**Background**

Builders of machine tools drive their slides through ball screws and belts. They buy the motor ready to bolt on, and swap it on site when it fails. We need a flange-mounted AC servo motor for these feed axes, with a holding brake, a speed signal and a position encoder.

**Goals**

- 28 N m continuously, 100 N m in short peaks, 1,500 rpm, from an amplifier with a 300 V link.
- Hold 12 N m with the power off.
- Give the amplifier 3 V per 1,000 rpm and three rotor-position tracks, from its 15 V supply. Give the control at least 2,000 lines a turn.
- Bearings good for 20,000 hours at full speed under a 1,500 N belt pull at the middle of the shaft end.
- Exchange by unplugging, without opening the motor.

**Constraints**

- Mounting: pilot 130 j6, 4 mm high; four 14 mm holes on a 215 mm circle for M12 screws fitted from behind; four M10 threads on a 165 mm circle.
- Shaft end: 32 k6 by 60 mm, DIN 6885 keyway 10 mm wide, M10 centre thread.
- Customers' power plug: MIL-C-5015, shell 28.
- Room: 630 mm behind the mounting face; 110 mm from the axis to each side and below, signal plugs aside; 180 mm above it, power plug included.
- Mass: 70 kg at most.
- Air from 5 to 40 °C, no cooling air, chips and coolant jets: IP65. Shocks of 12 g reach the encoder.
- 1,500 motors a year, at a works cost below 1,200 euros.

We are a medium-sized motor factory with presses, winding, welding, turning, milling, grinding, sheet-metal work and painting. Outside firms supply castings of all kinds, forgings, extrusions, mouldings, cut rubber, sintered parts, magnets, electronics and standard parts.

# The design

**What the slide asks of the shaft**

At 1,500 rpm, 28 N m is 4.4 kW. The belt pulls 30 mm in front of the mounting face. The bearings' centres lie 24.5 and 369.5 mm behind it, so the front one carries 1,500 × 399.5 / 345 = 1,740 N, plus about 80 N of rotor weight.

The weakest section is the keyed shaft end, where 27 mm of core remains. At the keyway's inner end, 36 N m of bending and 100 N m of torque give about 49 MPa combined, before notch effects. Even with a notch factor of 3 that is 147 MPa, against about 240 MPa of fatigue strength in C45. The shaft is one ground piece.

**A stator between the bolts and the length limit**

The mounting screws lie 107.5 mm from the axis and need 12 mm around them. That leaves 95.5 mm for the housing at its corners. A stator filling the 110 mm side room, about 193 mm across, would run into the screws. One of 140 mm would need (165/140)² × 225 = 313 mm of stack and make the motor 656 mm long behind the face, over the 630 allowed. I take 165 mm by 225 mm, which leaves 13 mm of wall beside the screws.

The winding has 36 slots for six poles, with 12 conductors a slot. With two phases live, 288 conductors × 0.27 T × 0.225 m × 0.055 m give 0.96 N m/A; the field is an estimate. So 28 N m takes 29 A and 100 N m takes 104 A. At full speed the motor generates 0.96 × 157 = 151 V, well under the 300 V link.

**Ferrite, because the length allows it**

The rotor carries 36 ferrite arcs 10 mm thick, 2.8 kg in all. Rare-earth arcs of 3 mm would weigh about 1.4 kg but cost some ten times as much per kilogram. They could shorten the stack, which the room does not demand, so the cost aim decides for ferrite.

Ferrite is weakest when cold. I estimate 260 kA/m against the magnet edges at peak current, so the grade must hold to 300 kA/m down to 0 °C. Six rings, each turned 1.67° from the last, skew the rotor by one slot. That allows straight stator slots. A glass band 0.4 mm thick holds the magnets and runs 0.6 mm from the stator.

**430 W and no fan**

Two live phases of 49 m each, in 4.9 mm² of hot copper, lose about 430 W at 29 A. The heat must leave through the housing. Lengthwise grooves raise its outline from 768 to about 1,135 mm. I estimate 110 °C on the housing in 40 °C air. That burns at a touch, so the housing has a yellow hot-surface label, 50 mm square, on its top and on each side. The manual must tell machine builders to guard the motor where hands can reach it, with an open grille that lets the cooling air through.

Extrusion suits this shape. A casting drafted at 1.5° would thicken by 9 mm over the 341 mm length. Grey iron would also add 15 kg. The housing is therefore 6063 aluminium, with its three seats bored in line.

The stator is bonded in with epoxy cured at 130 °C. On cooling, the aluminium closes on it by about 0.2 mm. A full-length key clocks the stack and could carry peak torque alone at about 2.5 MPa.

**One bearing locates, the other floats**

Between the bearings, the aluminium outgrows the shaft by 345 × 11.5×10⁻⁶ × 90 = 0.36 mm. A sealed 6307, whose bore passes over the 32 mm shaft end, therefore locates the rotor at the front, and a 6306 slides at the rear. An aluminium bore would open 0.07 mm round the rear bearing when hot, so it sits in a steel bush. FKM seals and polyurea grease suit the heat.

The same 0.36 mm decides the brake's place. Behind the floating bearing it would exceed the brake's 0.3 mm air gap. Behind the front bearing the gap hardly changes, and the brake reaches into the front winding head. I buy a permanent-magnet brake of 14 N m.

**Three signals at the rear**

A brushed tachometer with a 30 mm commutator would rub for 170,000 km in 20,000 hours. I use a magnet ring in a small three-phase stator instead. Three Hall latches (not modelled) on a ring-shaped board give the position tracks and select the phase that becomes the speed voltage. A phase gives at most 160 × 0.39 × 0.010 × 0.026 × 105 = 1.7 V per 1,000 rpm, so the board must amplify it; its circuit is still to be designed. The board turns in arc slots, 15 electrical degrees each way.

The 2,500-line encoder is optical and dislikes shock. Bolted rigidly, it would take the full 12 g. Its carrier stands on three rubber buffers, and an O-ring centres it in the cover's bore, with 0.15 mm of travel before metal meets metal. A bellows coupling drives it.

**Leads, plugs and seals**

A power receptacle facing upward, with its 18 mm tail and 21 mm shell above the housing, would reach 135 mm above the axis before any lead bends, leaving 45 mm for that bend, the plug and its cable. It therefore faces forward from a box on top, whose height follows its 50.8 mm flange. The box's rear screws fall behind the end of the housing, so an adapter plate provides their threads.

Phase leads rise through a PTFE-lined hole, and their crimped contacts go in through a lid at the back. Brake leads run in a channel above the stator. The tachometer and the encoder have a receptacle each, with inserts turned so that the 15 V plug does not fit the encoder. Joints near the winding have FKM seals; the cooler joint of the encoder cover has nitrile.

**Tools that 1,500 a year can pay for**

End castings, encoder cover and box are A356 from gravity dies: good walls without the price of pressure dies. They need draft, and stock where they are machined. Both lamination types are stamped. Rings and hubs are turned, because their numbers are small and their fits are fine.

**Assembly and service**

The wound stator goes into the housing first. The front flange, brake and finished rotor follow as one unit. The magnets pull sideways, so a fixture holds both shaft centres; the end plates' rims, 0.3 mm proud of the band, protect it on the way in. Eight M6 screws close the front, their heads 2 mm below the mounting face. Then come rear shield, box, tachometer, board, encoder and cover.

For service the encoder cover comes off with four screws, and its cable loop lets it lift clear. The tachometer hub is keyed and bonded, so a bearing change needs a puller.

Whoever swaps the motor on site has about 50 kg to carry, and could drop it on hands or feet. The housing's top therefore has two M8 threads for lifting eyes, 207 mm behind the mounting face, where the centre of gravity lies. In the middle, the channel of the brake leads leaves only 9.8 mm of wall. The threads sit 28 mm to either side, where 18 mm of wall takes the eyes' 13 mm of thread. Each eye is rated for 140 kg. The eyes, not in the model yet, must be packed with the motor and come out before the power plug goes on, because it needs their room.

**Check against the brief**

- 28 N m: 29 A through 46 A contacts; winding temperature to be tested.
- 100 N m: 104 A; magnet margin when cold to be tested. The contacts exceed their continuous rating, so the amplifier must keep peaks short.
- 1,500 rpm: met at 28 N m, 151 V generated plus 15 V lost in the winding. For 100 N m at that speed, its inductance has yet to be worked out.
- Belt pull: met, 147 MPa with notches.
- Bearing life: with a 33 kN rating, (33/1.82)³ million turns is about 66,000 hours, met for fatigue; grease life to be tested.
- Holding: not shown hot, which the maker must confirm and a test prove; cold, 12 N m is covered by the brake's rating of 14 N m. That is half the continuous torque, so the brake is for parking only.
- Speed signal and position tracks: to be tested after trimming, once amplified to 3 V.
- Encoder: 2,500 lines, met; 12 g to be tested. It stands 100 °C and the housing reaches 110 °C, so its temperature must be calculated before release.
- Room: met, with 569 mm behind the face, 96.3 mm to sides and below, and 158 mm above, where the power plug sits in front of the box.
- Mass: met, at about 50 kg by calculation against 70 kg; to be weighed.
- Mounting, shaft end, power plug and exchange without opening: met as drawn, with pilot 130 × 4 mm, 14 mm holes on 215 mm, M10 on 165 mm; shaft 32 × 60 mm, 10 mm keyway, M10; shell 28; three outside plugs.
- IP65, and running from 5 to 40 °C: to be tested.
- Cost: not costed; to be done against 1,200 euros before tooling. Ferrite, the extrusion and gravity dies serve it.

One more weak spot: the rear bush is shrunk in by 0.08 mm and keeps almost none of that when the shield is hot. The bearing's wave spring presses on its lip to keep it home. It also needs a pin against turning, which isn't drawn yet.

design.py (build123d, millimetres) builds the pieces and their assembly, and ends with product, the parts list, where each made piece names the folder of its shop programs. Its other words: bodies: what moves as one, the first standing still; joins: how the copies of a body hold; joints: a tree, each at 0 in the pose drawn; cables: drawn only; order: each copy with the way it comes from, and how far; show: about six seconds of the product at work; stands: false if it is held, hung or bolted down; mounted: what a wall, door or bench holds; part_of: the larger machine; in_place: wound, tied or threaded where it sits; carries: the load of its use; yearly: how many are made in a year; spec: the ratings, loads, sizes and flows of such a product; drives: what moves each axis; tools: tool points with their payload. Part 1 of 3:

FILE: design.py
"""Permanent-magnet AC servo motor, frame 112, with holding brake, brushless tachometer and shock-mounted encoder.

In the motor's own frame z runs back from the mounting face (a "station"), y is up and x points to the far side.
Turned contours are lists of (radius, z); a third number in an outline rounds that corner.
"""
import math

from build123d import *


# Common
FRAME = 192
HALF = FRAME / 2
STOCK = 1.5  # left on castings where they are machined
DRAFT, POCKET_DRAFT = 1.5, 3
ROOT_R = 1.5  # where ribs and bosses meet a casting's wall
EDGE, LEAD_IN = 0.5, 1  # chamfers
RELIEF = 0.3  # a face beside a seat stands back so far, so that only the seat bears
FIT = 0.05  # a spigot's play, off its diameter
SHRINK, LIGHT_SHRINK = 0.04, 0.08  # interference of the small shrink fits in steel, and in aluminium
BOND = 0.05  # a glue line
DOWEL_GRIP = 0.02  # a dowel that only its hole holds: that is reamed so much under size
GASKET_T, GASKET_GAP = 1, 0.8  # as cut, and as squeezed
PITCH = {2.5: 0.45, 3: 0.5, 4: 0.7, 5: 0.8, 6: 1, 8: 1.25, 10: 1.5}
CORE_DRILL = {2.5: 2.05, 3: 2.5, 4: 3.3, 5: 4.2, 6: 5, 8: 6.8, 10: 8.5}
CLEARANCE = {2.5: 2.9, 3: 3.4, 4: 4.5, 5: 5.5, 6: 6.6}
QUARTERS, DIAGONALS, THIRDS = (0, 90, 180, 270), (45, 135, 225, 315), (0, 120, 240)

# Front flange: form B5, pilot 130 j6, bolt circles 215 and 165
FLANGE_T, FLANGE_CORNER_D = 18, 245
PILOT_D, PILOT_H = 130, 4
MOUNT_PCD, MOUNT_D = 215, 14
INNER_PCD, INNER_TAP, INNER_SINK_D = 165, 11, 11
TIE_ACROSS, TIE_OUT, TIE_SEAT, TIE_SPOT_D, TIE_TAP = 57.6, 78, 8, 11, 18  # the M6 screws into the housing
RECESS_Z, SEAL_Z = 6, 2
SEAL_D, SEAL_OD, SEAL_W = 35, 52, 7
RING_POCKET_R, RING_POCKET_Z, RIB_W, RIB_BOSS_R, RIB_BOSS_D = (66.3, 84.7), 10, 5, 74, 8
DIAGONAL_WEB = [(63, -2), (88, -15), (88, 15), (63, 2)]
CORNER_POCKET = [(23.5, 89.2, 2.6), (65.7, 89.2, 2.6), (65.7, 65.4, 7.5)]
MARK_R, MARK_D, MARK_DEEP = 43.5, 7, 0.6  # ejector marks
RETAINER_PCD, RETAINER_TAP = 97, 13
HUB_HOLE_TAP = 6  # four M4 in the recess, blind so that nothing passes the seal by
SPIGOT_D, SPIGOT_L = 174, 8
SPIGOT_R = (SPIGOT_D - FIT) / 2
SPIGOT_GROOVE_R, SPIGOT_GROOVE = 85.4, (2.2, 5)  # for an O-ring 170 x 2; from the joint face
FRONT_BEARING, FRONT_BEARING_Z = (35, 80, 21), 14  # 6307
RETAINER_Z = FRONT_BEARING_Z + FRONT_BEARING[2]
RETAINER_SPIGOT_L = 2.5  # the retainer enters the bearing's bore and seats on the outer ring alone; its flange stays clear of the boss
BOSS_Z = RETAINER_Z + RETAINER_SPIGOT_L - RELIEF
FLANGE_RAW = [(0, 8), (22.5, 8, 1.5), (24, SEAL_Z - STOCK), (30, SEAL_Z - STOCK), (32.5, RECESS_Z, 2), (57, RECESS_Z, 2),
              (62.2, -PILOT_H - STOCK), (65.7, -PILOT_H - STOCK), (66, -STOCK), (92, -STOCK), (92, FLANGE_T + STOCK), (88.7, FLANGE_T + STOCK, 1.5),
              (88.3, FLANGE_T + SPIGOT_L + STOCK), (80.4, FLANGE_T + SPIGOT_L + STOCK), (79.7, 16, 3), (56, 16, 3),
              (55, BOSS_Z + STOCK), (38.7, BOSS_Z + STOCK), (37.6, FRONT_BEARING_Z + STOCK, 1.5), (0, FRONT_BEARING_Z + STOCK)]
FLANGE_FRONT = [(57, -PILOT_H), (PILOT_D / 2 - 0.8, -PILOT_H), (PILOT_D / 2, 0.8 - PILOT_H), (PILOT_D / 2, 0), (124, 0)]
FLANGE_SEAL_BORE = [(34, SEAL_Z), (SEAL_OD / 2 + 0.4, SEAL_Z), (SEAL_OD / 2, SEAL_Z + 1), (SEAL_OD / 2, SEAL_Z + SEAL_W), (24, SEAL_Z + SEAL_W)]
FLANGE_BEARING_BORE = [(FRONT_BEARING[1] / 2 + 0.6, BOSS_Z), (FRONT_BEARING[1] / 2, BOSS_Z - 1), (FRONT_BEARING[1] / 2, FRONT_BEARING_Z),
                       (33, FRONT_BEARING_Z), (33, 12), (24, 12), (24, 7)]
FLANGE_BACK = [(36, BOSS_Z), (58, BOSS_Z), (58, FLANGE_T + SPIGOT_L), (SPIGOT_R - 0.6, FLANGE_T + SPIGOT_L),
               (SPIGOT_R, FLANGE_T + SPIGOT_L - 1), (SPIGOT_R, FLANGE_T), (124, FLANGE_T)]

# Housing
HOUSING_L = 341
HOUSING_END = FLANGE_T + HOUSING_L
FIN_EDGE, CHANNEL_R = 64, 12
EDGE_BREAK = 0.3  # milled round the rear end's outline, where the fins lie open to the hand
GROOVES = [(36, 41.5, 6), (47, 53, 12), (56, 61, 10)]  # from, to, deep
EXTRUDED_BORE, LEAD_CHANNEL_W, LEAD_CHANNEL_R = 163, 6, 86.2
SPIGOT_SEAT_L = SPIGOT_L + 1
SHELF_HOLE_X, SHELF_HOLE_Z, SHELF_TAP, SHELF_SINK_D = 80, 80, 6, 7.5  # M6, for a blower's shroud
EYE_X, EYE_Z, EYE_TAP, EYE_SINK_D = 28, 207, 13, 9.5  # M8, for lifting eyes over the centre of gravity; the drill's point stops 1 short of the stator's seat
LEAD_HOLE_D, LEAD_HOLE_Z = 24, 331
LEAD_BUSH_OD, LEAD_BUSH_BORE, LEAD_BUSH_L, LEAD_BUSH_FLANGE = LEAD_HOLE_D - 0.2, 21.6, 8, (27, 0.6)  # guards the leads from the hole's edge
LEAD_BUSH = [(LEAD_BUSH_OD / 2 - 0.3, -LEAD_BUSH_L), (LEAD_BUSH_OD / 2, 0.3 - LEAD_BUSH_L), (LEAD_BUSH_OD / 2, 0), (LEAD_BUSH_FLANGE[0] / 2, 0),
             (LEAD_BUSH_FLANGE[0] / 2, LEAD_BUSH_FLANGE[1])]
RATING_PLATE, RATING_AT, RATING_PIN_SPAN, RATING_PIN_D, RATING_PIN_DEEP = (41, 76, 0.61), (7, 70), 70, 2, 6

# Stator: 36 slots, 6 poles, star, 12 conductors of 4 x 1.25 in a slot, 0.96 N m/A
STATOR_OD, STATOR_BORE, STATOR_Z = 165, 110, 93
# The stack is bonded in over its whole back with heat-conducting class F epoxy, cured at 130 C. The glue fills the gap of the hot housing, so the housing
# grips by 0.2 when cold, and still grips at its running heat of 115 C. Peak torque is 0.01 MPa on the bond
STATOR_SEAT_R = STATOR_OD / 2 + BOND
SHEET_T, SHEETS, SLOTS = 0.5, 450, 36
STACK_L = SHEET_T * SHEETS
# A key as long as the stack, behind a tooth, guides it in and clocks the winding. It is bedded in the same epoxy, and alone would bear peak torque with 2.5 MPa
STATOR_KEY, STATOR_KEY_R, STATOR_KEY_ANGLE = 6, 80, 225
HOUSING_KEYWAY = (STATOR_KEY + 4 * BOND, (STATOR_KEY_R, STATOR_KEY_R + STATOR_KEY + 4 * BOND), 0.4)
SLOT_FROM, SLOT_CENTRE, SLOT_R, SLOT_MOUTH = 56.2, 71, 4.4, 2.6
LINER_T, LINER_OUT, SLOT_PLAY = 0.3, 3, 0.05
WEDGE_T, WEDGE_LAP = 0.35, 5  # the wedge is a U whose legs lap the liner: that is the creepage from wire to iron
COIL_R = SLOT_R - LINER_T - 2 * SLOT_PLAY
LINER_L = STACK_L + 2 * LINER_OUT
HEAD_R, HEAD_GAP, HEAD_L, HEAD_ROUND = (57.5, 78), 8, 25, 7
FRONT_HEAD_Z, REAR_HEAD_Z, LACING_T = STATOR_Z - HEAD_GAP, STATOR_Z + STACK_L + HEAD_GAP, 0.4
SEPARATOR_R, SEPARATOR_T, SEPARATOR_FROM = (65, 70.5), 0.25, 1  # between the three phases' tiers in each head
SWITCH_D, SWITCH_H, SWITCH_AT = 9, 4.5, (-5, 73.5, 338)

# Rotor
CORES, POLES = 6, 6
CORE_L = STACK_L / CORES
CORE_OD, CORE_SEAT_D, CORE_HOLE_D, CORE_HOLE_R = 88, 45, 8, 33
MAGNET_OD, MAGNET_ARC = 108, 50
SKEW_STEP = 360 / SLOTS / CORES  # the six rings together skew the rotor by one slot
RING_ANGLES = [(k - (CORES - 1) / 2) * SKEW_STEP for k in range(CORES)]  # the middle of a north pole lies on the shaft's keyways
# Peak current sets 260 kA/m against the magnets' edges. Their grade has its knee at 300 kA/m or more, down to 0 C
MAGNET_GRADE = "high-coercivity strontium ferrite, Br 0.39 T, HcJ 350 kA/m at least"
SIDE_PLATE_T, SIDE_PLATE_BORE, LUG_H, LUG_W = 8, CORE_SEAT_D + SHRINK - LIGHT_SHRINK, 3, 7.4
LUG_R = CORE_OD / 2 + 0.5
BAND_T = 0.4
GUARD_D, GUARD_L, GUARD_LEAD_IN = STATOR_BORE - 0.6, 4, 1.5  # the plates' rims stand proud of the band, and lead the rotor through the stator
SIDE_PLATE_RIM = [(GUARD_D / 2 - GUARD_LEAD_IN, 0), (GUARD_D / 2, GUARD_LEAD_IN), (GUARD_D / 2, GUARD_L), (MAGNET_OD / 2, GUARD_L), (MAGNET_OD / 2, SIDE_PLATE_T)]
PLATE_PIN_D, PLATE_PIN_L, PLATE_PIN_OUT = 4, 10, 2.5  # a dowel in the shaft clocks each side plate
PLATE_PIN_Z = (STATOR_Z - SIDE_PLATE_T / 2, STATOR_Z + STACK_L + SIDE_PLATE_T / 2)
PLATE_KEYWAY_W, PLATE_KEYWAY_TO = PLATE_PIN_D + 0.1, CORE_SEAT_D / 2 + PLATE_PIN_OUT + 0.5

# Shaft end: DIN 748 32 k6 x 60, keyway DIN 6885, centre hole DIN 332 D M10
END_D, END_L, END_TAP, END_SINK_D = 32.01, 60, 22, 12.5
KEY_ANGLE, KEY_W, KEY_DEEP, END_KEYWAY_TO = 50, 10, 5, -6
JOURNAL_R, SEAT_R = FRONT_BEARING[0] / 2 + 0.005, (CORE_SEAT_D + SHRINK) / 2
COLLAR_R, COLLAR_Z, COLLAR_END = 23, 79, STATOR_Z - SIDE_PLATE_T  # the bar's own size; it stops the hot side plate
BRAKE_KEY_L, BRAKE_KEY_Z = 32, 57
CLIPS = {35: (1.5, 33, 5.6, 3.9, 2.5, 5), 30: (1.5, 28.6, 5, 3.5, 2, 4.2), 20: (1.2, 19, 4, 2.6, 2, 3.6)}  # DIN 471: thick, groove, lug, back, eye, gap
SHAFT_FRONT = [(END_D / 2 - 1, -END_L), (END_D / 2, 1 - END_L), (END_D / 2, 0), (JOURNAL_R - 0.7, 0), (JOURNAL_R, 1.2), (JOURNAL_R, COLLAR_Z)]
FRONT_GROOVE = CLIPS[FRONT_BEARING[0]][1] / 2, (FRONT_BEARING_Z - CLIPS[FRONT_BEARING[0]][0] - 0.1, FRONT_BEARING_Z)

# Brake: permanent magnet, 14 N m, drawn released
RETAINER_OD, RETAINER_BORE, RETAINER_T = 112, 66, 4.5
BRAKE_PILOT_D, BRAKE_PILOT_L = 75, 1.5  # the retainer's rear spigot centres the magnet body
RETAINER_BACK = RETAINER_SPIGOT_L + RETAINER_T
RETAINER_FRONT_SIDE = [((FRONT_BEARING[1] - FIT) / 2 - EDGE, 0), ((FRONT_BEARING[1] - FIT) / 2, EDGE), ((FRONT_BEARING[1] - FIT) / 2, RETAINER_SPIGOT_L),
                       (RETAINER_OD / 2 - EDGE, RETAINER_SPIGOT_L), (RETAINER_OD / 2, RETAINER_SPIGOT_L + EDGE)]
RETAINER_REAR_SIDE = [(RETAINER_OD / 2, RETAINER_BACK - EDGE), (RETAINER_OD / 2 - EDGE, RETAINER_BACK), ((BRAKE_PILOT_D - FIT) / 2, RETAINER_BACK),
                      ((BRAKE_PILOT_D - FIT) / 2, RETAINER_BACK + BRAKE_PILOT_L - EDGE), ((BRAKE_PILOT_D - FIT) / 2 - EDGE, RETAINER_BACK + BRAKE_PILOT_L)]
BRAKE_Z, BRAKE_OD, BRAKE_BORE, BRAKE_L, BRAKE_FLANGE_T = RETAINER_Z + RETAINER_BACK, 86, 50, 26, 5
BRAKE_COIL_R, BRAKE_MAGNET_Z, BRAKE_COIL_Z = (29, 39), 6, 10
BRAKE_GAP, ARMATURE_T, FLAT_SPRING_T, BRAKE_HUB_D = 0.3, 4.7, 0.6, 48
ARMATURE_Z = BRAKE_Z + BRAKE_L + BRAKE_GAP
# The gap is set to 0.25 to 0.35 with the rotor pushed forward, by moving shims of 0.1 from one end of the hub to the other; each pack is one ring
SHIM_OD, SHIM_T = 45, 0.5
BRAKE_HUB_Z, BRAKE_HUB_END = RETAINER_Z + SHIM_T, COLLAR_Z - SHIM_T
BRAKE_SOCKET_Z, BRAKE_SOCKET_H, BRAKE_PLUG, BRAKE_PLUG_SEAT = 53.5, 6, (6, 4, 8), 2  # on top of the magnet body, ahead of the winding head

# Rear bearing, tachometer and board
REAR_BEARING, REAR_BEARING_Z = (30, 72, 19), 360  # 6306
WAVE_Z, WAVE_OD, WAVE_ID, WAVE_T, WAVE_H = REAR_BEARING_Z + REAR_BEARING[2], 71.6, 61, 0.8, 3
BUSH_OD, BUSH_BORE, BUSH_L = 78, REAR_BEARING[1] + 0.05, 27  # shrinking in closes the bore by 0.035; the bearing still floats
BUSH_LIP, BUSH_LIP_BORE = 2, 60  # the wave spring bears on the lip, and keeps the bush home when the shield is hot
TACHO_HUB_Z, TACHO_HUB_L, TACHO_HUB_BORE, TACHO_HUB_FLANGE = 384, 25, 20, (50, 7)
TACHO_KEY, TACHO_KEY_DEEP = (14, 6, 6), 3.5
TACHO_MAGNET = (40, 50.6, 17)
RING_PIN_D, RING_PIN_L, RING_PIN_R, RING_PIN_OUT = 2.5, 8, 22, 1.5  # it stands in the ring's notch, and so puts a north pole on the keyway
RING_PIN_ANGLE = 1.5 * 360 / POLES  # between two poles
TACHO_HUB = [(TACHO_HUB_FLANGE[0] / 2 - EDGE, 0), (TACHO_HUB_FLANGE[0] / 2, EDGE), (TACHO_HUB_FLANGE[0] / 2, TACHO_HUB_FLANGE[1]),
             (TACHO_MAGNET[0] / 2 - BOND, TACHO_HUB_FLANGE[1]), (TACHO_MAGNET[0] / 2 - BOND, TACHO_HUB_L - EDGE), (TACHO_MAGNET[0] / 2 - BOND - EDGE, TACHO_HUB_L)]
TACHO_KEY_Z, TACHO_KEYWAY_TO = TACHO_HUB_Z + TACHO_HUB_L / 2, TACHO_HUB_BORE / 2 + 2.8
TACHO_Z, TACHO_OD, TACHO_BORE, TACHO_SHEETS, TACHO_SLOTS = 393, 84, 52, 20, 18
TACHO_SLOT_FROM, TACHO_SLOT_CENTRE, TACHO_SLOT_R, TACHO_MOUTH = 27.2, 33, 3.2, 1.6
TACHO_ANGLE = 180 / SLOTS  # its slots lie in line with the middles of the motor's phase belts
TACHO_PIN_D, TACHO_PIN_L, TACHO_PIN_DEEP, TACHO_PIN_ANGLE = 4, 20, 8, 235
TACHO_PIN_R = TACHO_OD / 2 + 0.5
TACHO_HEAD_R, TACHO_HEAD_GAP, TACHO_HEAD_L = (27.5, 37.5), 1, 3.5
TACHO_END = TACHO_Z + TACHO_SHEETS * SHEET_T
LOBE_R, LOBE_SPOT_D, LOBE_TAP = 46.5, 15, 9
LOBE_Z, CLAMP_Z = TACHO_END - 0.2, TACHO_END - 0.5  # seats of the posts and of the clamps; the stack stands proud, so that the washers grip it
CLAMP_ANGLES, POST_ANGLES, BOSS_ANGLES = ([first + a for a in THIRDS] for first in (25, 85, 55))
POST_H, POST_AF, POST_THREAD, BOARD_T = 8, 5.5, 6, 1.6
BOARD_Z = LOBE_Z + POST_H
BOARD_R, BOARD_HOLE_R, BOARD_EAR_R, BOARD_EAR_ARC, BOARD_SLOT_ARC, BOARD_SLOT_W = 43, 16, 52, 26, 10, 3.4
HALL_R = TACHO_MAGNET[1] / 2  # over the ring's outer edge, where its axial field is strongest: 40 mT when hot
HALL_ANGLES = [TACHO_ANGLE + a for a in (190, 230, 270)]  # over the tachometer's teeth, 120 electrical degrees apart
SOCKET_R, SOCKET_PITCH, SOCKETS = 35, 2, {7: 0, 4: 115}  # ways: angle
SOCKET_HOLE_D = 0.8
STUB_D, STUB_Z, SHAFT_TIP = 10, 448, 458
CORE_END = STATOR_Z + STACK_L + SIDE_PLATE_T
REAR_JOURNAL_R, HUB_SEAT_R = REAR_BEARING[0] / 2 + 0.005, TACHO_HUB_BORE / 2 - 0.01
SHAFT_MIDDLE = [(COLLAR_R, COLLAR_Z), (COLLAR_R, COLLAR_END), (SEAT_R, COLLAR_END), (SEAT_R, CORE_END + 0.8), (SEAT_R - 0.7, CORE_END + 2)]
SHAFT_REAR = [(19, CORE_END + 2), (19, REAR_BEARING_Z), (REAR_JOURNAL_R, REAR_BEARING_Z), (REAR_JOURNAL_R, TACHO_HUB_Z - 1), (REAR_JOURNAL_R - 0.6, TACHO_HUB_Z),
              (HUB_SEAT_R, TACHO_HUB_Z), (HUB_SEAT_R, 412), (HUB_SEAT_R - 0.6, 413), (8, 413), (8, STUB_Z),
              (STUB_D / 2, STUB_Z), (STUB_D / 2, SHAFT_TIP - 0.5), (STUB_D / 2 - 0.5, SHAFT_TIP)]
REAR_GROOVES = [(CLIPS[d][1] / 2, (z, z + CLIPS[d][0] + 0.1)) for d, z in ((REAR_BEARING[0], WAVE_Z), (TACHO_HUB_BORE, TACHO_HUB_Z + TACHO_HUB_L))]
CENTRE_D = 5  # the rear centre hole, for grinding and for the fixture that guides the rotor in

# Rear shield, from the housing's end
SHIELD_L, SHIELD_DISC_R, SHIELD_DISC_T, SHIELD_CUP_R, SHIELD_LUG_H = 71, 95, 7, (66, 63), 9
SHIELD_FLOOR, SHELF_L = 28, 16
BUSH_END = WAVE_Z + WAVE_H + BUSH_LIP - HOUSING_END
MOUTH_D, MOUTH_L, MOUTH_GROOVE_R, MOUTH_GROOVE = 115, 6, 56.3, (1.5, 3.6)  # for an O-ring 112 x 1.5
MOUTH_FLOOR = SHIELD_L - MOUTH_L - RELIEF  # the feedback housing seats on the cup's rim; its spigot ends clear of the bosses
BOSS_R, BOSS_TAP = 51, 13
TACHO_PAD_X, TACHO_PAD_Z, TACHO_PAD_FROM = 68, 54, 38  # the tachometer's receptacle, on the far side
SHIELD_RAW = [(0, 21.5), (36.6, 21.5, 1.5), (37.7, BUSH_END - BUSH_L - STOCK), (45, BUSH_END - BUSH_L - STOCK), (46.2, 20, 3),
              (57.5, 20, 3), (58.7, -STOCK, 2), (79.7, -STOCK, 2), (80.2, -SPIGOT_L - STOCK), (88.3, -SPIGOT_L - STOCK), (88.7, -STOCK, 1.5),
              (SHIELD_DISC_R + 0.2, -STOCK), (SHIELD_DISC_R - 0.2, SHIELD_DISC_T, 1.5), (SHIELD_CUP_R[0], SHIELD_DISC_T, 3),
              (SHIELD_CUP_R[1], SHIELD_L + STOCK), (56.3, SHIELD_L + STOCK), (55, SHIELD_FLOOR, 3), (0, SHIELD_FLOOR)]
SHIELD_HUB_FACE = [(35, BUSH_END - BUSH_L), (48, BUSH_END - BUSH_L)]
SHIELD_FRONT = [(78, -SPIGOT_L), (SPIGOT_R - 0.6, -SPIGOT_L), (SPIGOT_R, 1 - SPIGOT_L), (SPIGOT_R, 0), (107, 0)]
SHIELD_BUSH_BORE = [(BUSH_OD / 2 + 0.6, BUSH_END - BUSH_L), (BUSH_OD / 2, BUSH_END - BUSH_L + 1), (BUSH_OD / 2, BUSH_END), (26, BUSH_END), (26, SHIELD_FLOOR + 2)]
SHIELD_MOUTH = [(65, SHIELD_L), (MOUTH_D / 2 + 0.5, SHIELD_L), (MOUTH_D / 2, SHIELD_L - 1), (MOUTH_D / 2, MOUTH_FLOOR), (TACHO_OD / 2, MOUTH_FLOOR),
                (TACHO_OD / 2, TACHO_Z - HOUSING_END), (38, TACHO_Z - HOUSING_END)]

# Feedback housing, from the shield's end
FEEDBACK_Z, FEEDBACK_L, FEEDBACK_R = HOUSING_END + SHIELD_L, 38, 61
BULKHEAD_Z, BULKHEAD_BORE, BULKHEAD_SPOT_D = 3, 30, 8
BUFFER_R, BUFFER_D, BUFFER_H, BUFFER_FOOT, BUFFER_TAP = 35, 15, 15, 34, 12
BUFFER_THREAD, BUFFER_PLATE, BUFFER_STUD = 4, 1.5, 10
COVER_SCREW_R, COVER_SCREW_ANGLES, COVER_TAP = 55.5, [40 + a for a in QUARTERS], 11
COVER_SPIGOT_D, COVER_SPIGOT_L = 100, 4
MOUTH_R = (MOUTH_D - FIT) / 2
FEEDBACK_RAW = [(0, -2.5), (42, -2.5, 2), (44, -MOUTH_L - STOCK), (58.7, -MOUTH_L - STOCK), (59, -STOCK, 1.5), (FEEDBACK_R + 0.5, -STOCK),
                (FEEDBACK_R - 0.3, FEEDBACK_L + STOCK), (56.4, FEEDBACK_L + STOCK), (55.4, BULKHEAD_Z + 0.5, 1.5), (0, BULKHEAD_Z + 0.5)]
FEEDBACK_FRONT = [(41, -MOUTH_L), (MOUTH_R - 0.5, -MOUTH_L), (MOUTH_R, 0.8 - MOUTH_L), (MOUTH_R, 0), (63, 0)]
FEEDBACK_REAR = [(63, FEEDBACK_L), (COVER_SPIGOT_D / 2 + 0.4, FEEDBACK_L), (COVER_SPIGOT_D / 2, FEEDBACK_L - 0.6),
                 (COVER_SPIGOT_D / 2, BUFFER_FOOT), (25, BUFFER_FOOT)]

# Encoder: synchro flange 58, pilot 50, shaft 6 x 10
# The buffers carry it along the axis. A greased O-ring on the carrier's rim, squeezed in the cover's bore, centres it and holds it against sway and twist:
# 800 N/mm and 700 N m/rad, so that 15 g offsets the coupling by 0.1 and the case rings above 200 Hz. The rim meets the bore after 0.15
CARRIER_SEAT_D, CARRIER_PLAY, CARRIER_RING = 90, 0.3, (87, 1.5)
CARRIER_Z, CARRIER_D, CARRIER_T = FEEDBACK_Z + BUFFER_FOOT + BUFFER_H, CARRIER_SEAT_D - CARRIER_PLAY, 4.5
CARRIER_GROOVE_R, CARRIER_GROOVE = CARRIER_SEAT_D / 2 - 1.2, (CARRIER_T / 2 - 1, CARRIER_T / 2 + 1)
CARRIER_VENT_D, CARRIER_VENT_ANGLE = 4.5, 30  # lets the air out of the cover as it goes on
ENCODER_Z, ENCODER_D, ENCODER_L, ENCODER_PILOT, ENCODER_SHAFT = CARRIER_Z + CARRIER_T, 58, 42, (50, 4), (6, 10)
ENCODER_PLUG, ENCODER_PLUG_AT = (8, 14, 6), (10, -5)
SYNCHRO_R, SYNCHRO_H, SYNCHRO_ANGLES = 33, 5.5, [60 + a for a in THIRDS]
COUPLING_Z, COUPLING_D, COUPLING_L, COUPLING_HUB, COUPLING_SCREW_X = 449, 23, 29, 9, 8
COUPLING_ANGLE = 50  # its screws face a gap between the buffers

# Encoder cover, from its joint face; its x points at the receptacle
COVER_Z, COVER_ANGLE = FEEDBACK_Z + FEEDBACK_L + GASKET_GAP, 145
COVER_HOLE_ANGLES = [a - COVER_ANGLE for a in COVER_SCREW_ANGLES]
COVER_L, COVER_RIM, COVER_SEAT, COVER_SPOT_D = 100, 11, 10.5, 8
COVER_CONE_R, FLUTE_Z, FLUTES, FLUTE_W, FLUTE_FLOOR_R = (55, 43.5, 31.5), 53, 12, 9, (35, 29)
COVER_PAD_X, COVER_PAD_Z, COVER_PAD_FROM = 42, 71, 56.5
COVER_RAW = [(51.2, -COVER_SPIGOT_L - STOCK), (51.5, -STOCK, 1.5), (FEEDBACK_R + 0.3, -STOCK), (FEEDBACK_R - 0.1, COVER_RIM, 1.5),
             (COVER_CONE_R[0], COVER_RIM, 1.5), (COVER_CONE_R[1], FLUTE_Z), (COVER_CONE_R[2], COVER_L, 3)]
COVER_ROOM = [(44, -COVER_SPIGOT_L - STOCK), (43.4, 18, 5), (39.5, 26, 10), (31.3, 49, 10), (25.5, COVER_L - 5, 4)]  # the wall thickens toward the flutes, and thins again to the nose
COVER_BORE = [(CARRIER_SEAT_D / 2 + LEAD_IN, -COVER_SPIGOT_L), (CARRIER_SEAT_D / 2, 2.5 - COVER_SPIGOT_L), (CARRIER_SEAT_D / 2, 18), (42.5, 18)]
COVER_FRONT = [(42, -COVER_SPIGOT_L), ((COVER_SPIGOT_D - FIT) / 2 - 0.6, -COVER_SPIGOT_L), ((COVER_SPIGOT_D - FIT) / 2, 0.6 - COVER_SPIGOT_L),
               ((COVER_SPIGOT_D - FIT) / 2, 0), (63, 0)]
SIGNAL_FLANGE, SIGNAL_FLANGE_T, SIGNAL_SPAN, SIGNAL_D, SIGNAL_H, SIGNAL_TAIL = 26, 2.5, 20, 20, 26, 9
SIGNAL_COLLAR_D, SIGNAL_COLLAR = 22, (9, 15)
SIGNAL_HOLE_D, SIGNAL_HOLE_DEEP, SIGNAL_TAP = 15, 16, 6.5
SIGNAL_CODING = (0, 20)  # the inserts' angles to their shells' keys: the tachometer's 15 V plug doesn't enter the encoder's receptacle

# Connector box and adapter plate, about the lead hole; their y points at the flange, their z up
ADAPTER_W, ADAPTER_Y, ADAPTER_T, ADAPTER_ROUND = 80, (-44, 27), 7, 3
ADAPTER_SCREWS, ADAPTER_TAP, SINK_D = [(x, y) for x in (-32, 32) for y in (10, -21)], 10, 9
FOOT_W, FOOT_Y, FOOT_T, FOOT_SPOT_D = 67, (-40, 26), 7, 7.6
FOOT_SCREWS = [(x, y) for x in (-29.2, 29.2) for y in (21, -35)]
BOX_W, BOX_Y, BOX_H, BOX_ROUND = 51, (-19, 33), 53, 3.5
ROOM_W, ROOM_Y, ROOM_H = 42, (-10, 22), 49
LID_W, LID_H, LID_T, LID_HOLE_D, LID_TAP = 42, 38, 2.28, 32, 6  # on the box's back, in line with the receptacle: the contacts go in through it
LID_OUTLINE, LID_SCREWS = (LID_W, (-LID_H / 2, LID_H / 2), 4), [(x, y) for x in (-16, 16) for y in (-14, 14)]
LID_FACE_FROM = FOOT_T + 1
ADAPTER_UP = HALF + GASKET_GAP
BOX_UP = ADAPTER_UP + ADAPTER_T + GASKET_GAP
POWER_UP, POWER_HOLE_D, POWER_TAP = 27.5, 41.5, 7
POWER_FLANGE, POWER_FLANGE_T, POWER_SPAN, POWER_D, POWER_H, POWER_TAIL = 50.8, 3.2, 39.7, 44.5, 21, 16  # MIL-C-5015, shell 28
INSERT_D, INSERT_FACE, INSERT_BACK = 36, 4, POWER_TAIL + 2  # it shrouds the crimp barrels
POWER_CONTACT, PILOT_CONTACT, CONTACT_SHOULDER = (3.6, 5.5), (1.6, 2.6), -4  # pin and barrel
POWER_BARREL_D, POWER_FIXING_D = 41.3, 3.7
POWER_PINS = {"U": (8, 8), "V": (6.7, -3.5), "W": (-8, 8), "PE": (-6.7, -3.5)}
PILOT_PINS = {"switch 1": (-14, 1), "switch 2": (0, 2.5), "brake +": (4, -12), "brake -": (-4, -12), "spare": (14, 1)}
EARTH_AT, EARTH_WINDOW_W = (-18.5, 3), 10  # the earth lug lies on the bare housing, in a window of the adapter plate
SERRATED = {3: (3.2, 5.5, 0.45), 4: (4.3, 7, 0.5)}  # washers that carry the earth across the gaskets: bore, outside, thick
LUG_T, LUG_DROP, LUG_BARREL, SPRING_WASHER_T = 1, 7, 8, 0.9
LABEL_T, LABEL_ROUND, BOX_LABEL, RIM_LABEL = 0.2, 1.5, (40, 42), (37, 14)
HOT_LABEL, HOT_LABEL_Z = 50, 145  # the hot-surface warning, ahead of the power plug

# Gaskets: width, from and to, corner radius
ADAPTER_GASKET_ROOM = [(-24, -14, 4), (14, -14, 4), (14, 14, 4), (-24, 14, 4)]
BOX_GASKET, BOX_GASKET_ROOM = (FOOT_W + 2, (FOOT_Y[0] - 0.5, FOOT_Y[1] + 0.5), 3), (ROOM_W, ROOM_Y, 4)
POWER_GASKET = (POWER_FLANGE - 1, (0.5 - POWER_FLANGE / 2, POWER_FLANGE / 2 - 0.5), 4)
COVER_GASKET_BORE = COVER_SPIGOT_D + 0.2

LOW = (Align.CENTER, Align.CENTER, Align.MIN)
HIGH = (Align.CENTER, Align.CENTER, Align.MAX)


def polar(radius, angle):
    return radius * math.cos(math.radians(angle)), radius * math.sin(math.radians(angle))


def around(radius, angles, z=0):
    """Places on a circle, each with its x pointing outward."""
    return [Location((*polar(radius, a), z), (0, 0, a)) for a in angles]


def square(span):
    return [(x * span / 2, y * span / 2) for x, y in ((1, 1), (-1, 1), (-1, -1), (1, -1))]


def square_at(radius, angle, span):
    return [tuple((Rot(0, 0, angle) * Pos(radius + x, y)).position)[:2] for x, y in square(span)]


def facing(origin, way, x_dir=(1, 0, 0)):
    return Location(Plane(origin, x_dir=x_dir, z_dir=way))


FLIP = Rot(180, 0, 0)
REAR_TIES = [(x * TIE_ACROSS, y * TIE_OUT) for x, y in square(2)]
FRONT_TIES = REAR_TIES + [(y, x) for x, y in REAR_TIES]
RATING_PINS = [(RATING_AT[0], RATING_AT[1] + s * RATING_PIN_SPAN / 2) for s in (-1, 1)]
PLATE_PINS = [facing((SEAT_R, 0, z), (1, 0, 0), (0, 0, 1)) for z in PLATE_PIN_Z]
NOTCH = square_at(STATOR_KEY_R + STATOR_KEY / 2, STATOR_KEY_ANGLE, STATOR_KEY + 2 * BOND)
TACHO_NOTCH = square_at(TACHO_PIN_R, TACHO_PIN_ANGLE - TACHO_ANGLE, TACHO_PIN_D + 0.2)
TACHO_PAD = facing((TACHO_PAD_X, 0, TACHO_PAD_Z), (1, 0, 0), (0, 1, 0))
COVER_PAD = facing((COVER_PAD_X, 0, COVER_PAD_Z), (1, 0, 0), (0, 1, 0))
BOX_FRONT = facing((0, BOX_Y[1], POWER_UP), (0, 1, 0), (-1, 0, 0))  # its x points at the near side, its y up
BOX_BACK = facing((0, BOX_Y[0], POWER_UP), (0, -1, 0))


def on_top(x, station, up=HALF):
    """A place on the housing's top, with z up and y toward the flange."""
    return facing((x, up, station), (0, 1, 0))


def outline(points, plane=Plane.XY):
    """A closed sketch of lines, with an arc in each corner that has a radius."""
    if sum(a[0] * b[1] - a[1] * b[0] for a, b in zip(points, points[1:] + points[:1])) < 0:  # counterclockwise, so that it faces up
        points = points[::-1]
    corners, runs = [Vector(*p[:2]) for p in points], []
    with BuildSketch(plane) as drawn:
        with BuildLine():
            for k, corner in enumerate(corners):
                ends = [corner, corner]
                if len(points[k]) > 2:
                    back, on = [(corners[(k + step) % len(corners)] - corner).normalized() for step in (-1, 1)]
                    half, radius = math.acos(back.dot(on)) / 2, points[k][2]
                    ends = [corner + way * (radius / math.tan(half)) for way in (back, on)]
                    ThreePointArc(ends[0], corner + (back + on).normalized() * (radius / math.sin(half) - radius), ends[1])
                runs.append(ends)
            for (_, start), (end, _) in zip(runs, runs[1:] + runs[:1]):
                Line(start, end)
        make_face()
    return drawn.sketch


def section(points):
    return outline(points, Plane.XZ)


def waste(contour, z):
    """The section that the lathe takes off between a contour and the plane z."""
    return section([*contour, (contour[-1][0], z), (contour[0][0], z)])


def bore(contour):
    """The section between a contour and the axis."""
    return section([*contour, (0, contour[-1][1]), (0, contour[0][1])])


def band(r0, r1, z0, z1, *rounding):
    return section([(r, z, *rounding) for r, z in ((r0, z0), (r1, z0), (r1, z1), (r0, z1))])


def oblong(width, ys, radius, z=0):
    return outline([(x, y, radius) for x, y in ((-width / 2, ys[0]), (width / 2, ys[0]), (width / 2, ys[1]), (-width / 2, ys[1]))], Plane.XY.offset(z))


def point_depth(d):
    return d / 2 / math.tan(math.radians(59))


def drill_depth(size, thread):
    return thread + 1.7 * PITCH[size]


def blind(d, depth):
    """A drilled hole with its point, along -z."""
    with BuildPart() as hole:
        revolve(bore([(d / 2, 2), (d / 2, -depth), (0.01, -depth - point_depth(d))]), Axis.Z)
    return hole.part


def tapped(size, thread):
    """A blind tapped hole along -z."""
    with BuildPart() as hole:
        add(blind(CORE_DRILL[size], drill_depth(size, thread)))
        with Locations((0, 0, -thread)):
            Cylinder(size / 2, thread + 2, align=LOW)
    return hole.part


def cored(sketch, depth, draft, radius):
    """A drafted body along +z with a rounded far edge: a boss, or the steel that forms a pocket."""
    with BuildPart() as body:
        extrude(sketch, depth, dir=(0, 0, 1), taper=draft)
        if radius:
            fillet(body.faces().sort_by(Axis.Z)[-1].edges(), radius)
    return body.part


def make_ring(inner, outer, length):
    with BuildPart() as ring:
        revolve(band(inner / 2, outer / 2, 0, length), Axis.Z)
    return ring.part


# ---------------------------------------------------------------- housing and castings

def housing_profile():
    fins = []
    for start, end, deep in GROOVES:
        fins += [(start, HALF, 0.8), (start, HALF - deep, 2), (end, HALF - deep, 2), (end, HALF, 0.8)]
    fins.append((FIN_EDGE, HALF, 0.8))
    quarter = [*[(y, x, r) for x, y, r in fins], (FIN_EDGE, FIN_EDGE, CHANNEL_R), *fins[::-1]]
    turns = [(1, 0), (0, 1), (-1, 0), (0, -1)]
    with BuildSketch() as profile:
        add(outline([(x * c - y * s, x * s + y * c, r) for c, s in turns for x, y, r in quarter]))
        Circle(EXTRUDED_BORE / 2, mode=Mode.SUBTRACT)
        add(oblong(LEAD_CHANNEL_W, (EXTRUDED_BORE / 2 - 5, LEAD_CHANNEL_R), 1), mode=Mode.SUBTRACT)  # for the brake's leads
        with Locations(Rot(0, 0, STATOR_KEY_ANGLE - 90)):
            add(oblong(*HOUSING_KEYWAY), mode=Mode.SUBTRACT)
    return profile.sketch


def make_housing():
    seat, lead = SPIGOT_D / 2, LEAD_IN
    with BuildPart() as housing:
        extrude(housing_profile(), HOUSING_L)
        revolve(bore([(seat + lead, 0), (seat, lead), (seat, SPIGOT_SEAT_L)]), Axis.Z, mode=Mode.SUBTRACT)
        revolve(bore([(seat + lead, HOUSING_L), (seat, HOUSING_L - lead), (seat, HOUSING_L - SPIGOT_SEAT_L), (STATOR_SEAT_R + lead, HOUSING_L - SPIGOT_SEAT_L),
                      (STATOR_SEAT_R, HOUSING_L - SPIGOT_SEAT_L - lead), (STATOR_SEAT_R, STATOR_Z - FLANGE_T)]), Axis.Z, mode=Mode.SUBTRACT)
        with Locations(*[Pos(x, y, 0) * FLIP for x, y in FRONT_TIES], *[Pos(x, y, HOUSING_L) for x, y in REAR_TIES]):
            add(tapped(6, TIE_TAP), mode=Mode.SUBTRACT)
        with Locations(*[on_top(s * SHELF_HOLE_X, SHELF_HOLE_Z - FLANGE_T, FIN_EDGE) for s in (-1, 1)]):
            add(tapped(6, SHELF_TAP), mode=Mode.SUBTRACT)
            Cone(0, SHELF_SINK_D / 2, SHELF_SINK_D / 2, align=HIGH, mode=Mode.SUBTRACT)
        with Locations(*[on_top(x, station - FLANGE_T) for x, station in RATING_PINS]):
            add(blind(RATING_PIN_D, RATING_PIN_DEEP), mode=Mode.SUBTRACT)
        with Locations(*[on_top(s * EYE_X, EYE_Z - FLANGE_T) for s in (-1, 1)]):
            add(tapped(8, EYE_TAP), mode=Mode.SUBTRACT)
            Cone(0, EYE_SINK_D / 2, EYE_SINK_D / 2, align=HIGH, mode=Mode.SUBTRACT)
        with Locations(on_top(0, LEAD_HOLE_Z - FLANGE_T)):
            Cylinder(LEAD_HOLE_D / 2, 20, align=HIGH, mode=Mode.SUBTRACT)
            with Locations(*ADAPTER_SCREWS, EARTH_AT):
                add(tapped(4, ADAPTER_TAP), mode=Mode.SUBTRACT)
    return housing.part


def flange_casting():
    with BuildSketch() as plate:
        Rectangle(FRAME + 0.6, FRAME + 0.6)
        Circle(FLANGE_CORNER_D / 2 + 0.3, mode=Mode.INTERSECT)
        fillet(plate.vertices(), 6)
    with BuildSketch() as pockets:
        Circle(RING_POCKET_R[1])
        Circle(RING_POCKET_R[0], mode=Mode.SUBTRACT)
        with Locations(*around(RIB_BOSS_R, QUARTERS)):
            Rectangle(30, RIB_W, mode=Mode.SUBTRACT)
        with Locations(*around(0, DIAGONALS)):
            add(outline(DIAGONAL_WEB), mode=Mode.SUBTRACT)
        fillet(pockets.vertices(), 2)
    with BuildPart() as casting:
        with Locations(Pos(0, 0, FLANGE_T + STOCK) * FLIP):
            add(cored(plate.sketch, FLANGE_T + 2 * STOCK, DRAFT, 0))
        Cylinder(84, 4 * FLANGE_T, mode=Mode.SUBTRACT)
        revolve(section(FLANGE_RAW), Axis.Z)
        with Locations(*around(0, DIAGONALS, 12)):  # ribs from the bearing's boss out to the M10 holes
            add(cored(outline([(50, -4, 2), (84, -10, 2), (84, 10, 2), (50, 4, 2)]), 12, POCKET_DRAFT, 1))
        fillet(casting.edges(Select.NEW), ROOT_R)
        with Locations((0, 0, -STOCK)):
            for pocket in pockets.faces():
                add(cored(pocket, RING_POCKET_Z + STOCK, POCKET_DRAFT, 1), mode=Mode.SUBTRACT)
        with Locations(*around(RIB_BOSS_R, QUARTERS, -STOCK)):
            Cone(RIB_BOSS_D / 2, RIB_BOSS_D / 2 + 0.7, RING_POCKET_Z + 2 * STOCK, align=LOW)
        with Locations(*around(0, QUARTERS, -STOCK)):
            for side in (1, -1):
                add(cored(outline([(side * x, y, r) for x, y, r in CORNER_POCKET]), TIE_SEAT + 0.4, POCKET_DRAFT, 1), mode=Mode.SUBTRACT)
        with Locations(*around(MARK_R, DIAGONALS, RECESS_Z)):
            Cone(MARK_D / 2, MARK_D / 2 - 0.2, MARK_DEEP, align=LOW, mode=Mode.SUBTRACT)
    return casting.part


def make_front_flange():
    with BuildPart() as flange:
        add(flange_casting())
        for cut in (waste(FLANGE_BACK, BOSS_Z + 5), bore(FLANGE_BEARING_BORE), waste(FLANGE_FRONT, -10), waste([*FLANGE_SEAL_BORE, (0, SEAL_Z + SEAL_W)], -10),
                    band(SPIGOT_GROOVE_R, SPIGOT_R + 1, *[FLANGE_T + z for z in SPIGOT_GROOVE])):
            revolve(cut, Axis.Z, mode=Mode.SUBTRACT)
        with Locations(*around(MOUNT_PCD / 2, DIAGONALS)):
            Cylinder(MOUNT_D / 2, FLANGE_T, align=LOW, mode=Mode.SUBTRACT)
        with Locations(*[place * FLIP for place in around(INNER_PCD / 2, DIAGONALS)]):
            add(tapped(10, INNER_TAP), mode=Mode.SUBTRACT)
            Cone(0, INNER_SINK_D / 2, INNER_SINK_D / 2, align=HIGH, mode=Mode.SUBTRACT)
        with Locations(*[(x, y, TIE_SEAT) for x, y in FRONT_TIES]):
            Cylinder(TIE_SPOT_D / 2, TIE_SEAT, align=HIGH, mode=Mode.SUBTRACT)
            Cylinder(CLEARANCE[6] / 2, FLANGE_T, align=LOW, mode=Mode.SUBTRACT)
        with Locations(*[place * FLIP for place in around(RETAINER_PCD / 2, QUARTERS, RECESS_Z)]):
            add(tapped(4, HUB_HOLE_TAP), mode=Mode.SUBTRACT)
        with Locations(*around(RETAINER_PCD / 2, DIAGONALS, BOSS_Z)):
            add(tapped(5, RETAINER_TAP), mode=Mode.SUBTRACT)
    return flange.part


def lobe(tip, root, width, radius):
    """A boss that grows from a wall, along x."""
    return outline([(tip, -width / 2, radius), (root, -width / 2), (root, width / 2), (tip, width / 2, radius)])


def shield_casting():
    with BuildPart() as casting:
        revolve(section(SHIELD_RAW), Axis.Z)
        with BuildSketch() as lug:
            SlotCenterPoint((-6, 0), (0, 0), 14.4)
        with Locations(*[Location((x, y, -STOCK), (0, 0, math.degrees(math.atan2(y, x)))) for x, y in REAR_TIES]):
            add(cored(lug.sketch, SHIELD_LUG_H + STOCK + 1.1, DRAFT, 0))
        fillet(casting.edges(Select.NEW).filter_by_position(Axis.Z, 0, SHELF_L), ROOT_R)
        with Locations((0, 0, -STOCK)):  # the shelf under the adapter plate
            add(cored(oblong(ADAPTER_W, (HALF - 13, HALF), 2.5), SHELF_L + STOCK, 1, 1))
        fillet(casting.edges(Select.NEW).filter_by_position(Axis.Z, 0, SHELF_L), ROOT_R)
        with Locations((0, 0, 4)):
            add(cored(lobe(TACHO_PAD_X + 2.3, 58.5, 32, 3), TACHO_PAD_Z + 11, 1, 0))
        fillet(casting.edges(Select.NEW), ROOT_R)
        with Locations(*[place * FLIP for place in around(0, range(30, 360, 60), 24)]):  # ribs round the bearing
            add(cored(lobe(42, 62, 6, 1.5), 22, 2, 0))
        fillet(casting.edges(Select.NEW), ROOT_R)
        with Locations(*around(0, CLAMP_ANGLES + POST_ANGLES, SHIELD_FLOOR - 2)):  # seat of the tachometer
            add(cored(lobe(39.6, 59, 13, 4), TACHO_END - HOUSING_END - SHIELD_FLOOR + 3, 2, 0))
        fillet(casting.edges(Select.NEW), ROOT_R)
        with Locations(*around(0, BOSS_ANGLES, SHIELD_FLOOR - 2)):
            add(cored(lobe(44.5, 60, 13, 6), MOUTH_FLOOR - SHIELD_FLOOR + 2 + STOCK, DRAFT, 0))
        fillet(casting.edges(Select.NEW), ROOT_R)
    return casting.part


def signal_seat():
    """What is cut for a signal receptacle, about its seating face."""
    with BuildPart() as seat:
        Cylinder(SIGNAL_HOLE_D / 2, SIGNAL_HOLE_DEEP, align=HIGH)
        with Locations(*square(SIGNAL_SPAN)):
            add(tapped(2.5, SIGNAL_TAP))
    return seat.part


def make_rear_shield():
    with BuildPart() as shield:
        add(shield_casting())
        for cut in (waste(SHIELD_HUB_FACE, -12), waste(SHIELD_FRONT, -12), bore(SHIELD_BUSH_BORE), waste(SHIELD_MOUTH, 80),
                    band(SPIGOT_GROOVE_R, SPIGOT_R + 1, -SPIGOT_GROOVE[1], -SPIGOT_GROOVE[0])):
            revolve(cut, Axis.Z, mode=Mode.SUBTRACT)
        with Locations(*[(x, y, SHIELD_LUG_H) for x, y in REAR_TIES]):
            Cylinder(TIE_SPOT_D / 2 + 2, 2, align=LOW, mode=Mode.SUBTRACT)
            Cylinder(CLEARANCE[6] / 2, SHIELD_LUG_H, align=HIGH, mode=Mode.SUBTRACT)
        with Locations(*around(LOBE_R, CLAMP_ANGLES, CLAMP_Z - HOUSING_END), *around(LOBE_R, POST_ANGLES, LOBE_Z - HOUSING_END)):
            Cylinder(LOBE_SPOT_D / 2, 3, align=LOW, mode=Mode.SUBTRACT)
        for size, radius, angles, z, thread in ((4, LOBE_R, CLAMP_ANGLES, CLAMP_Z - HOUSING_END, LOBE_TAP), (3, LOBE_R, POST_ANGLES, LOBE_Z - HOUSING_END, LOBE_TAP),
                                                (4, BOSS_R, BOSS_ANGLES, MOUTH_FLOOR, BOSS_TAP)):
            with Locations(*around(radius, angles, z)):
                add(tapped(size, thread), mode=Mode.SUBTRACT)
        with Locations(*around(TACHO_PIN_R, [TACHO_PIN_ANGLE], SHIELD_FLOOR)):
            add(blind(TACHO_PIN_D - DOWEL_GRIP, TACHO_PIN_DEEP + 1), mode=Mode.SUBTRACT)
        with Locations((TACHO_PAD_X, 0, TACHO_PAD_FROM)):
            Box(5, 40, 40, align=(Align.MIN, Align.CENTER, Align.MIN), mode=Mode.SUBTRACT)
        with Locations(TACHO_PAD):
            add(signal_seat(), mode=Mode.SUBTRACT)
    return shield.part


def feedback_casting():
    with BuildPart() as casting:
        revolve(section(FEEDBACK_RAW), Axis.Z)
        with Locations(*around(0, COVER_SCREW_ANGLES, 1)):
            add(cored(lobe(48, 59.5, 14, 6.5), FEEDBACK_L + STOCK - 1, DRAFT, 0))
        fillet(casting.edges(Select.NEW).filter_by_position(Axis.Z, 0, FEEDBACK_L), ROOT_R)
        with Locations(*around(BUFFER_R, THIRDS, 1)):  # posts under the rubber buffers
            Cone(BUFFER_D / 2 + 1, BUFFER_D / 2, BUFFER_FOOT, align=LOW)
        fillet(casting.edges(Select.NEW), ROOT_R)
    return casting.part


def make_feedback_housing():
    with BuildPart() as housing:
        add(feedback_casting())
        for cut in (waste(FEEDBACK_FRONT, -10), waste(FEEDBACK_REAR, 45), band(MOUTH_GROOVE_R, MOUTH_R + 1, -MOUTH_GROOVE[1], -MOUTH_GROOVE[0])):
            revolve(cut, Axis.Z, mode=Mode.SUBTRACT)
        Cylinder(BULKHEAD_BORE / 2, 20, mode=Mode.SUBTRACT)
        with Locations(*around(BOSS_R, BOSS_ANGLES, BULKHEAD_Z)):
            Cylinder(BULKHEAD_SPOT_D / 2, 3, align=LOW, mode=Mode.SUBTRACT)
            Cylinder(CLEARANCE[4] / 2, 12, align=HIGH, mode=Mode.SUBTRACT)
        with Locations(*around(BUFFER_R, THIRDS, BUFFER_FOOT)):
            add(tapped(4, BUFFER_TAP), mode=Mode.SUBTRACT)
        with Locations(*around(COVER_SCREW_R, COVER_SCREW_ANGLES, FEEDBACK_L)):
            add(tapped(4, COVER_TAP), mode=Mode.SUBTRACT)
    return housing.part

def cover_casting():
    with BuildPart() as flute:
        for z, floor, width in ((FLUTE_Z, FLUTE_FLOOR_R[0], FLUTE_W - 1), (COVER_L + 1, FLUTE_FLOOR_R[1], FLUTE_W + 1.5)):
            with BuildSketch(Plane.XY.offset(z)):
                add(lobe(floor, 52, width, 2))
        loft(ruled=True)
    with BuildPart() as casting:
        revolve(bore(COVER_RAW), Axis.Z)
        with Locations(*around(0, [(k + 0.5) * 360 / FLUTES for k in range(1, FLUTES - 1)])):
            add(flute.part, mode=Mode.SUBTRACT)
        with Locations((0, 0, COVER_PAD_Z - 35)):  # the receptacle's pad takes the place of two flutes
            add(cored(lobe(COVER_PAD_X + 2, 22, 30, 2), 50, 1, 0))
        fillet(casting.edges(Select.NEW), ROOT_R)
        revolve(bore(COVER_ROOM), Axis.Z, mode=Mode.SUBTRACT)
        with Locations(*around(COVER_SCREW_R, COVER_HOLE_ANGLES, COVER_RIM)):  # scallops for the screws' heads
            Cone(COVER_SPOT_D / 2 + 0.3, COVER_SPOT_D / 2 + 1.3, 36, align=LOW, mode=Mode.SUBTRACT)
    return casting.part


def make_encoder_cover():
    with BuildPart() as cover:
        add(cover_casting())
        for cut in (waste(COVER_FRONT, -10), bore(COVER_BORE)):
            revolve(cut, Axis.Z, mode=Mode.SUBTRACT)
        with Locations(*around(COVER_SCREW_R, COVER_HOLE_ANGLES, COVER_SEAT)):
            Cylinder(COVER_SPOT_D / 2, 3, align=LOW, mode=Mode.SUBTRACT)
            Cylinder(CLEARANCE[4] / 2, COVER_SEAT, align=HIGH, mode=Mode.SUBTRACT)
        with Locations((COVER_PAD_X, 0, COVER_PAD_FROM)):
            Box(5, 40, 40, align=(Align.MIN, Align.CENTER, Align.MIN), mode=Mode.SUBTRACT)
        with Locations(COVER_PAD):
            add(signal_seat(), mode=Mode.SUBTRACT)
    return cover.part


def box_casting():
    with BuildPart() as casting:
        add(cored(oblong(BOX_W, (BOX_Y[0] - STOCK - 0.5, BOX_Y[1] + STOCK + BOX_ROUND), BOX_ROUND + 1.5, -STOCK), BOX_H + STOCK, 1, 0))
        roof = casting.faces().sort_by(Axis.Z)[-1]
        fillet(roof.edges(), BOX_ROUND)
        add(cored(oblong(FOOT_W, FOOT_Y, 3, -STOCK), FOOT_T + STOCK + 0.5, DRAFT, 0))
        foot = casting.faces().filter_by(Plane.XY).sort_by(Axis.Z)[1]
        fillet([edge for edge in foot.edges() if abs(edge.center().X) < BOX_W / 2 + 0.1 and edge.center().Y > BOX_Y[0] - STOCK - 1], 1.5)
        add(cored(oblong(ROOM_W + 1.5, ROOM_Y, 4, -STOCK), ROOM_H + STOCK, DRAFT, 2), mode=Mode.SUBTRACT)
    return casting.part


def make_connector_box():
    with BuildPart() as box:
        add(box_casting())
        Box(100, 100, 5, align=HIGH, mode=Mode.SUBTRACT)
        with Locations(*[(x, y, FOOT_T) for x, y in FOOT_SCREWS]):
            Cylinder(FOOT_SPOT_D / 2, 2, align=LOW, mode=Mode.SUBTRACT)
            Cylinder(CLEARANCE[4] / 2, FOOT_T, align=HIGH, mode=Mode.SUBTRACT)
        with Locations(BOX_FRONT):
            Box(70, 70, 10, align=LOW, mode=Mode.SUBTRACT)
            Cylinder(POWER_HOLE_D / 2, BOX_Y[1] - ROOM_Y[1] + 5, align=HIGH, mode=Mode.SUBTRACT)
            with Locations(*square(POWER_SPAN)):
                add(tapped(3, POWER_TAP), mode=Mode.SUBTRACT)
        with Locations(BOX_BACK):
            with Locations((0, LID_FACE_FROM - POWER_UP)):
                Box(70, 70, 5, align=(Align.CENTER, Align.MIN, Align.MIN), mode=Mode.SUBTRACT)
            Cylinder(LID_HOLE_D / 2, ROOM_Y[0] - BOX_Y[0] + 3, align=HIGH, mode=Mode.SUBTRACT)
            with Locations(*LID_SCREWS):
                add(tapped(3, LID_TAP), mode=Mode.SUBTRACT)
    return box.part


def make_box_lid():
    with BuildPart() as lid:
        extrude(oblong(*LID_OUTLINE), LID_T)
        with Locations(*LID_SCREWS):
            Hole(CLEARANCE[3] / 2)
    return lid.part


def make_adapter_plate():
    with BuildPart() as plate:
        extrude(oblong(ADAPTER_W, ADAPTER_Y, ADAPTER_ROUND), ADAPTER_T)
        with Locations((0, 0, ADAPTER_T)):
            Hole(LEAD_HOLE_D / 2)
            with Locations(*ADAPTER_SCREWS):
                CounterSinkHole(CLEARANCE[4] / 2, SINK_D / 2, counter_sink_angle=90)
            with Locations(*FOOT_SCREWS):
                Hole(4 / 2)
        with BuildSketch():
            with Locations(EARTH_AT):
                SlotCenterPoint((0, -LUG_DROP / 2), (0, 0), EARTH_WINDOW_W)
        extrude(amount=ADAPTER_T, mode=Mode.SUBTRACT)
    return plate.part


def make_lead_bush():
    with BuildPart() as bush:
        revolve(bore(LEAD_BUSH), Axis.Z)
        Hole(LEAD_BUSH_BORE / 2)
    return bush.part


def make_rating_plate():
    width, length, thick = RATING_PLATE
    with BuildPart() as plate:
        extrude(oblong(width, (-length / 2, length / 2), 1.5), thick)
        with GridLocations(0, RATING_PIN_SPAN, 1, 2):
            Hole(RATING_PIN_D / 2 + 0.1)
    return plate.part


def flat(sketch, thick):
    with BuildPart() as piece:
        extrude(sketch, thick)
    return piece.part


def make_box_label():
    return flat(oblong(BOX_LABEL[0], (-BOX_LABEL[1] / 2, BOX_LABEL[1] / 2), LABEL_ROUND), LABEL_T)


def make_rim_label():
    return flat(oblong(RIM_LABEL[0], (-RIM_LABEL[1] / 2, RIM_LABEL[1] / 2), LABEL_ROUND), LABEL_T)


def make_hot_label():
    return flat(oblong(HOT_LABEL, (-HOT_LABEL / 2, HOT_LABEL / 2), LABEL_ROUND), LABEL_T)


# ---------------------------------------------------------------- gaskets

def make_adapter_gasket():
    with BuildSketch() as gasket:
        add(oblong(ADAPTER_W, ADAPTER_Y, ADAPTER_ROUND))
        add(outline(ADAPTER_GASKET_ROOM), mode=Mode.SUBTRACT)
        with Locations(*ADAPTER_SCREWS):
            Circle(CLEARANCE[4] / 2, mode=Mode.SUBTRACT)
    return flat(gasket.sketch, GASKET_T)


def make_box_gasket():
    with BuildSketch() as gasket:
        add(oblong(*BOX_GASKET))
        add(oblong(*BOX_GASKET_ROOM), mode=Mode.SUBTRACT)
        with Locations(*FOOT_SCREWS):
            Circle(CLEARANCE[4] / 2, mode=Mode.SUBTRACT)
    return flat(gasket.sketch, GASKET_T)


def make_power_gasket():
    with BuildSketch() as gasket:
        add(oblong(*POWER_GASKET))
        Circle(POWER_HOLE_D / 2, mode=Mode.SUBTRACT)
        with Locations(*square(POWER_SPAN)):
            Circle(CLEARANCE[3] / 2, mode=Mode.SUBTRACT)
    return flat(gasket.sketch, GASKET_T)


def make_lid_gasket():
    with BuildSketch() as gasket:
        add(oblong(*LID_OUTLINE))
        Circle(LID_HOLE_D / 2, mode=Mode.SUBTRACT)
        with Locations(*LID_SCREWS):
            Circle(CLEARANCE[3] / 2, mode=Mode.SUBTRACT)
    return flat(gasket.sketch, GASKET_T)


def make_cover_gasket():
    with BuildSketch() as gasket:
        Circle(FEEDBACK_R)
        Circle(COVER_GASKET_BORE / 2, mode=Mode.SUBTRACT)
        with Locations(*around(COVER_SCREW_R, COVER_SCREW_ANGLES)):
            Circle(CLEARANCE[4] / 2, mode=Mode.SUBTRACT)
    return flat(gasket.sketch, GASKET_T)


# ---------------------------------------------------------------- stator and tachometer

def slot(start, centre, radius, slots):
    """A pear-shaped slot along x between teeth of even width."""
    lean = math.pi / slots
    top = radius / math.cos(lean) - (centre - start) * math.tan(lean)
    x, y = centre - radius * math.sin(lean), radius * math.cos(lean)
    with BuildSketch() as drawn:
        with BuildLine():
            Polyline((x, y), (start, top), (start, -top), (x, -y))
            ThreePointArc((x, -y), (centre + radius, 0), (x, y))
        make_face()
    return drawn.sketch


def lamination(outer, inner, slots, start, centre, radius, mouth, notch):
    with BuildSketch() as sheet:
        Circle(outer / 2)
        Circle(inner / 2, mode=Mode.SUBTRACT)
        with PolarLocations(0, slots):
            add(slot(start, centre, radius, slots), mode=Mode.SUBTRACT)
        with PolarLocations(start, slots):
            Rectangle(4, mouth, mode=Mode.SUBTRACT)
        add(outline(notch), mode=Mode.SUBTRACT)
    return flat(sheet.sketch, SHEET_T)


def make_stator_sheet():
    return lamination(STATOR_OD, STATOR_BORE, SLOTS, SLOT_FROM, SLOT_CENTRE, SLOT_R, SLOT_MOUTH, NOTCH)


def make_tacho_sheet():
    return lamination(TACHO_OD - FIT, TACHO_BORE, TACHO_SLOTS, TACHO_SLOT_FROM, TACHO_SLOT_CENTRE, TACHO_SLOT_R, TACHO_MOUTH, TACHO_NOTCH)
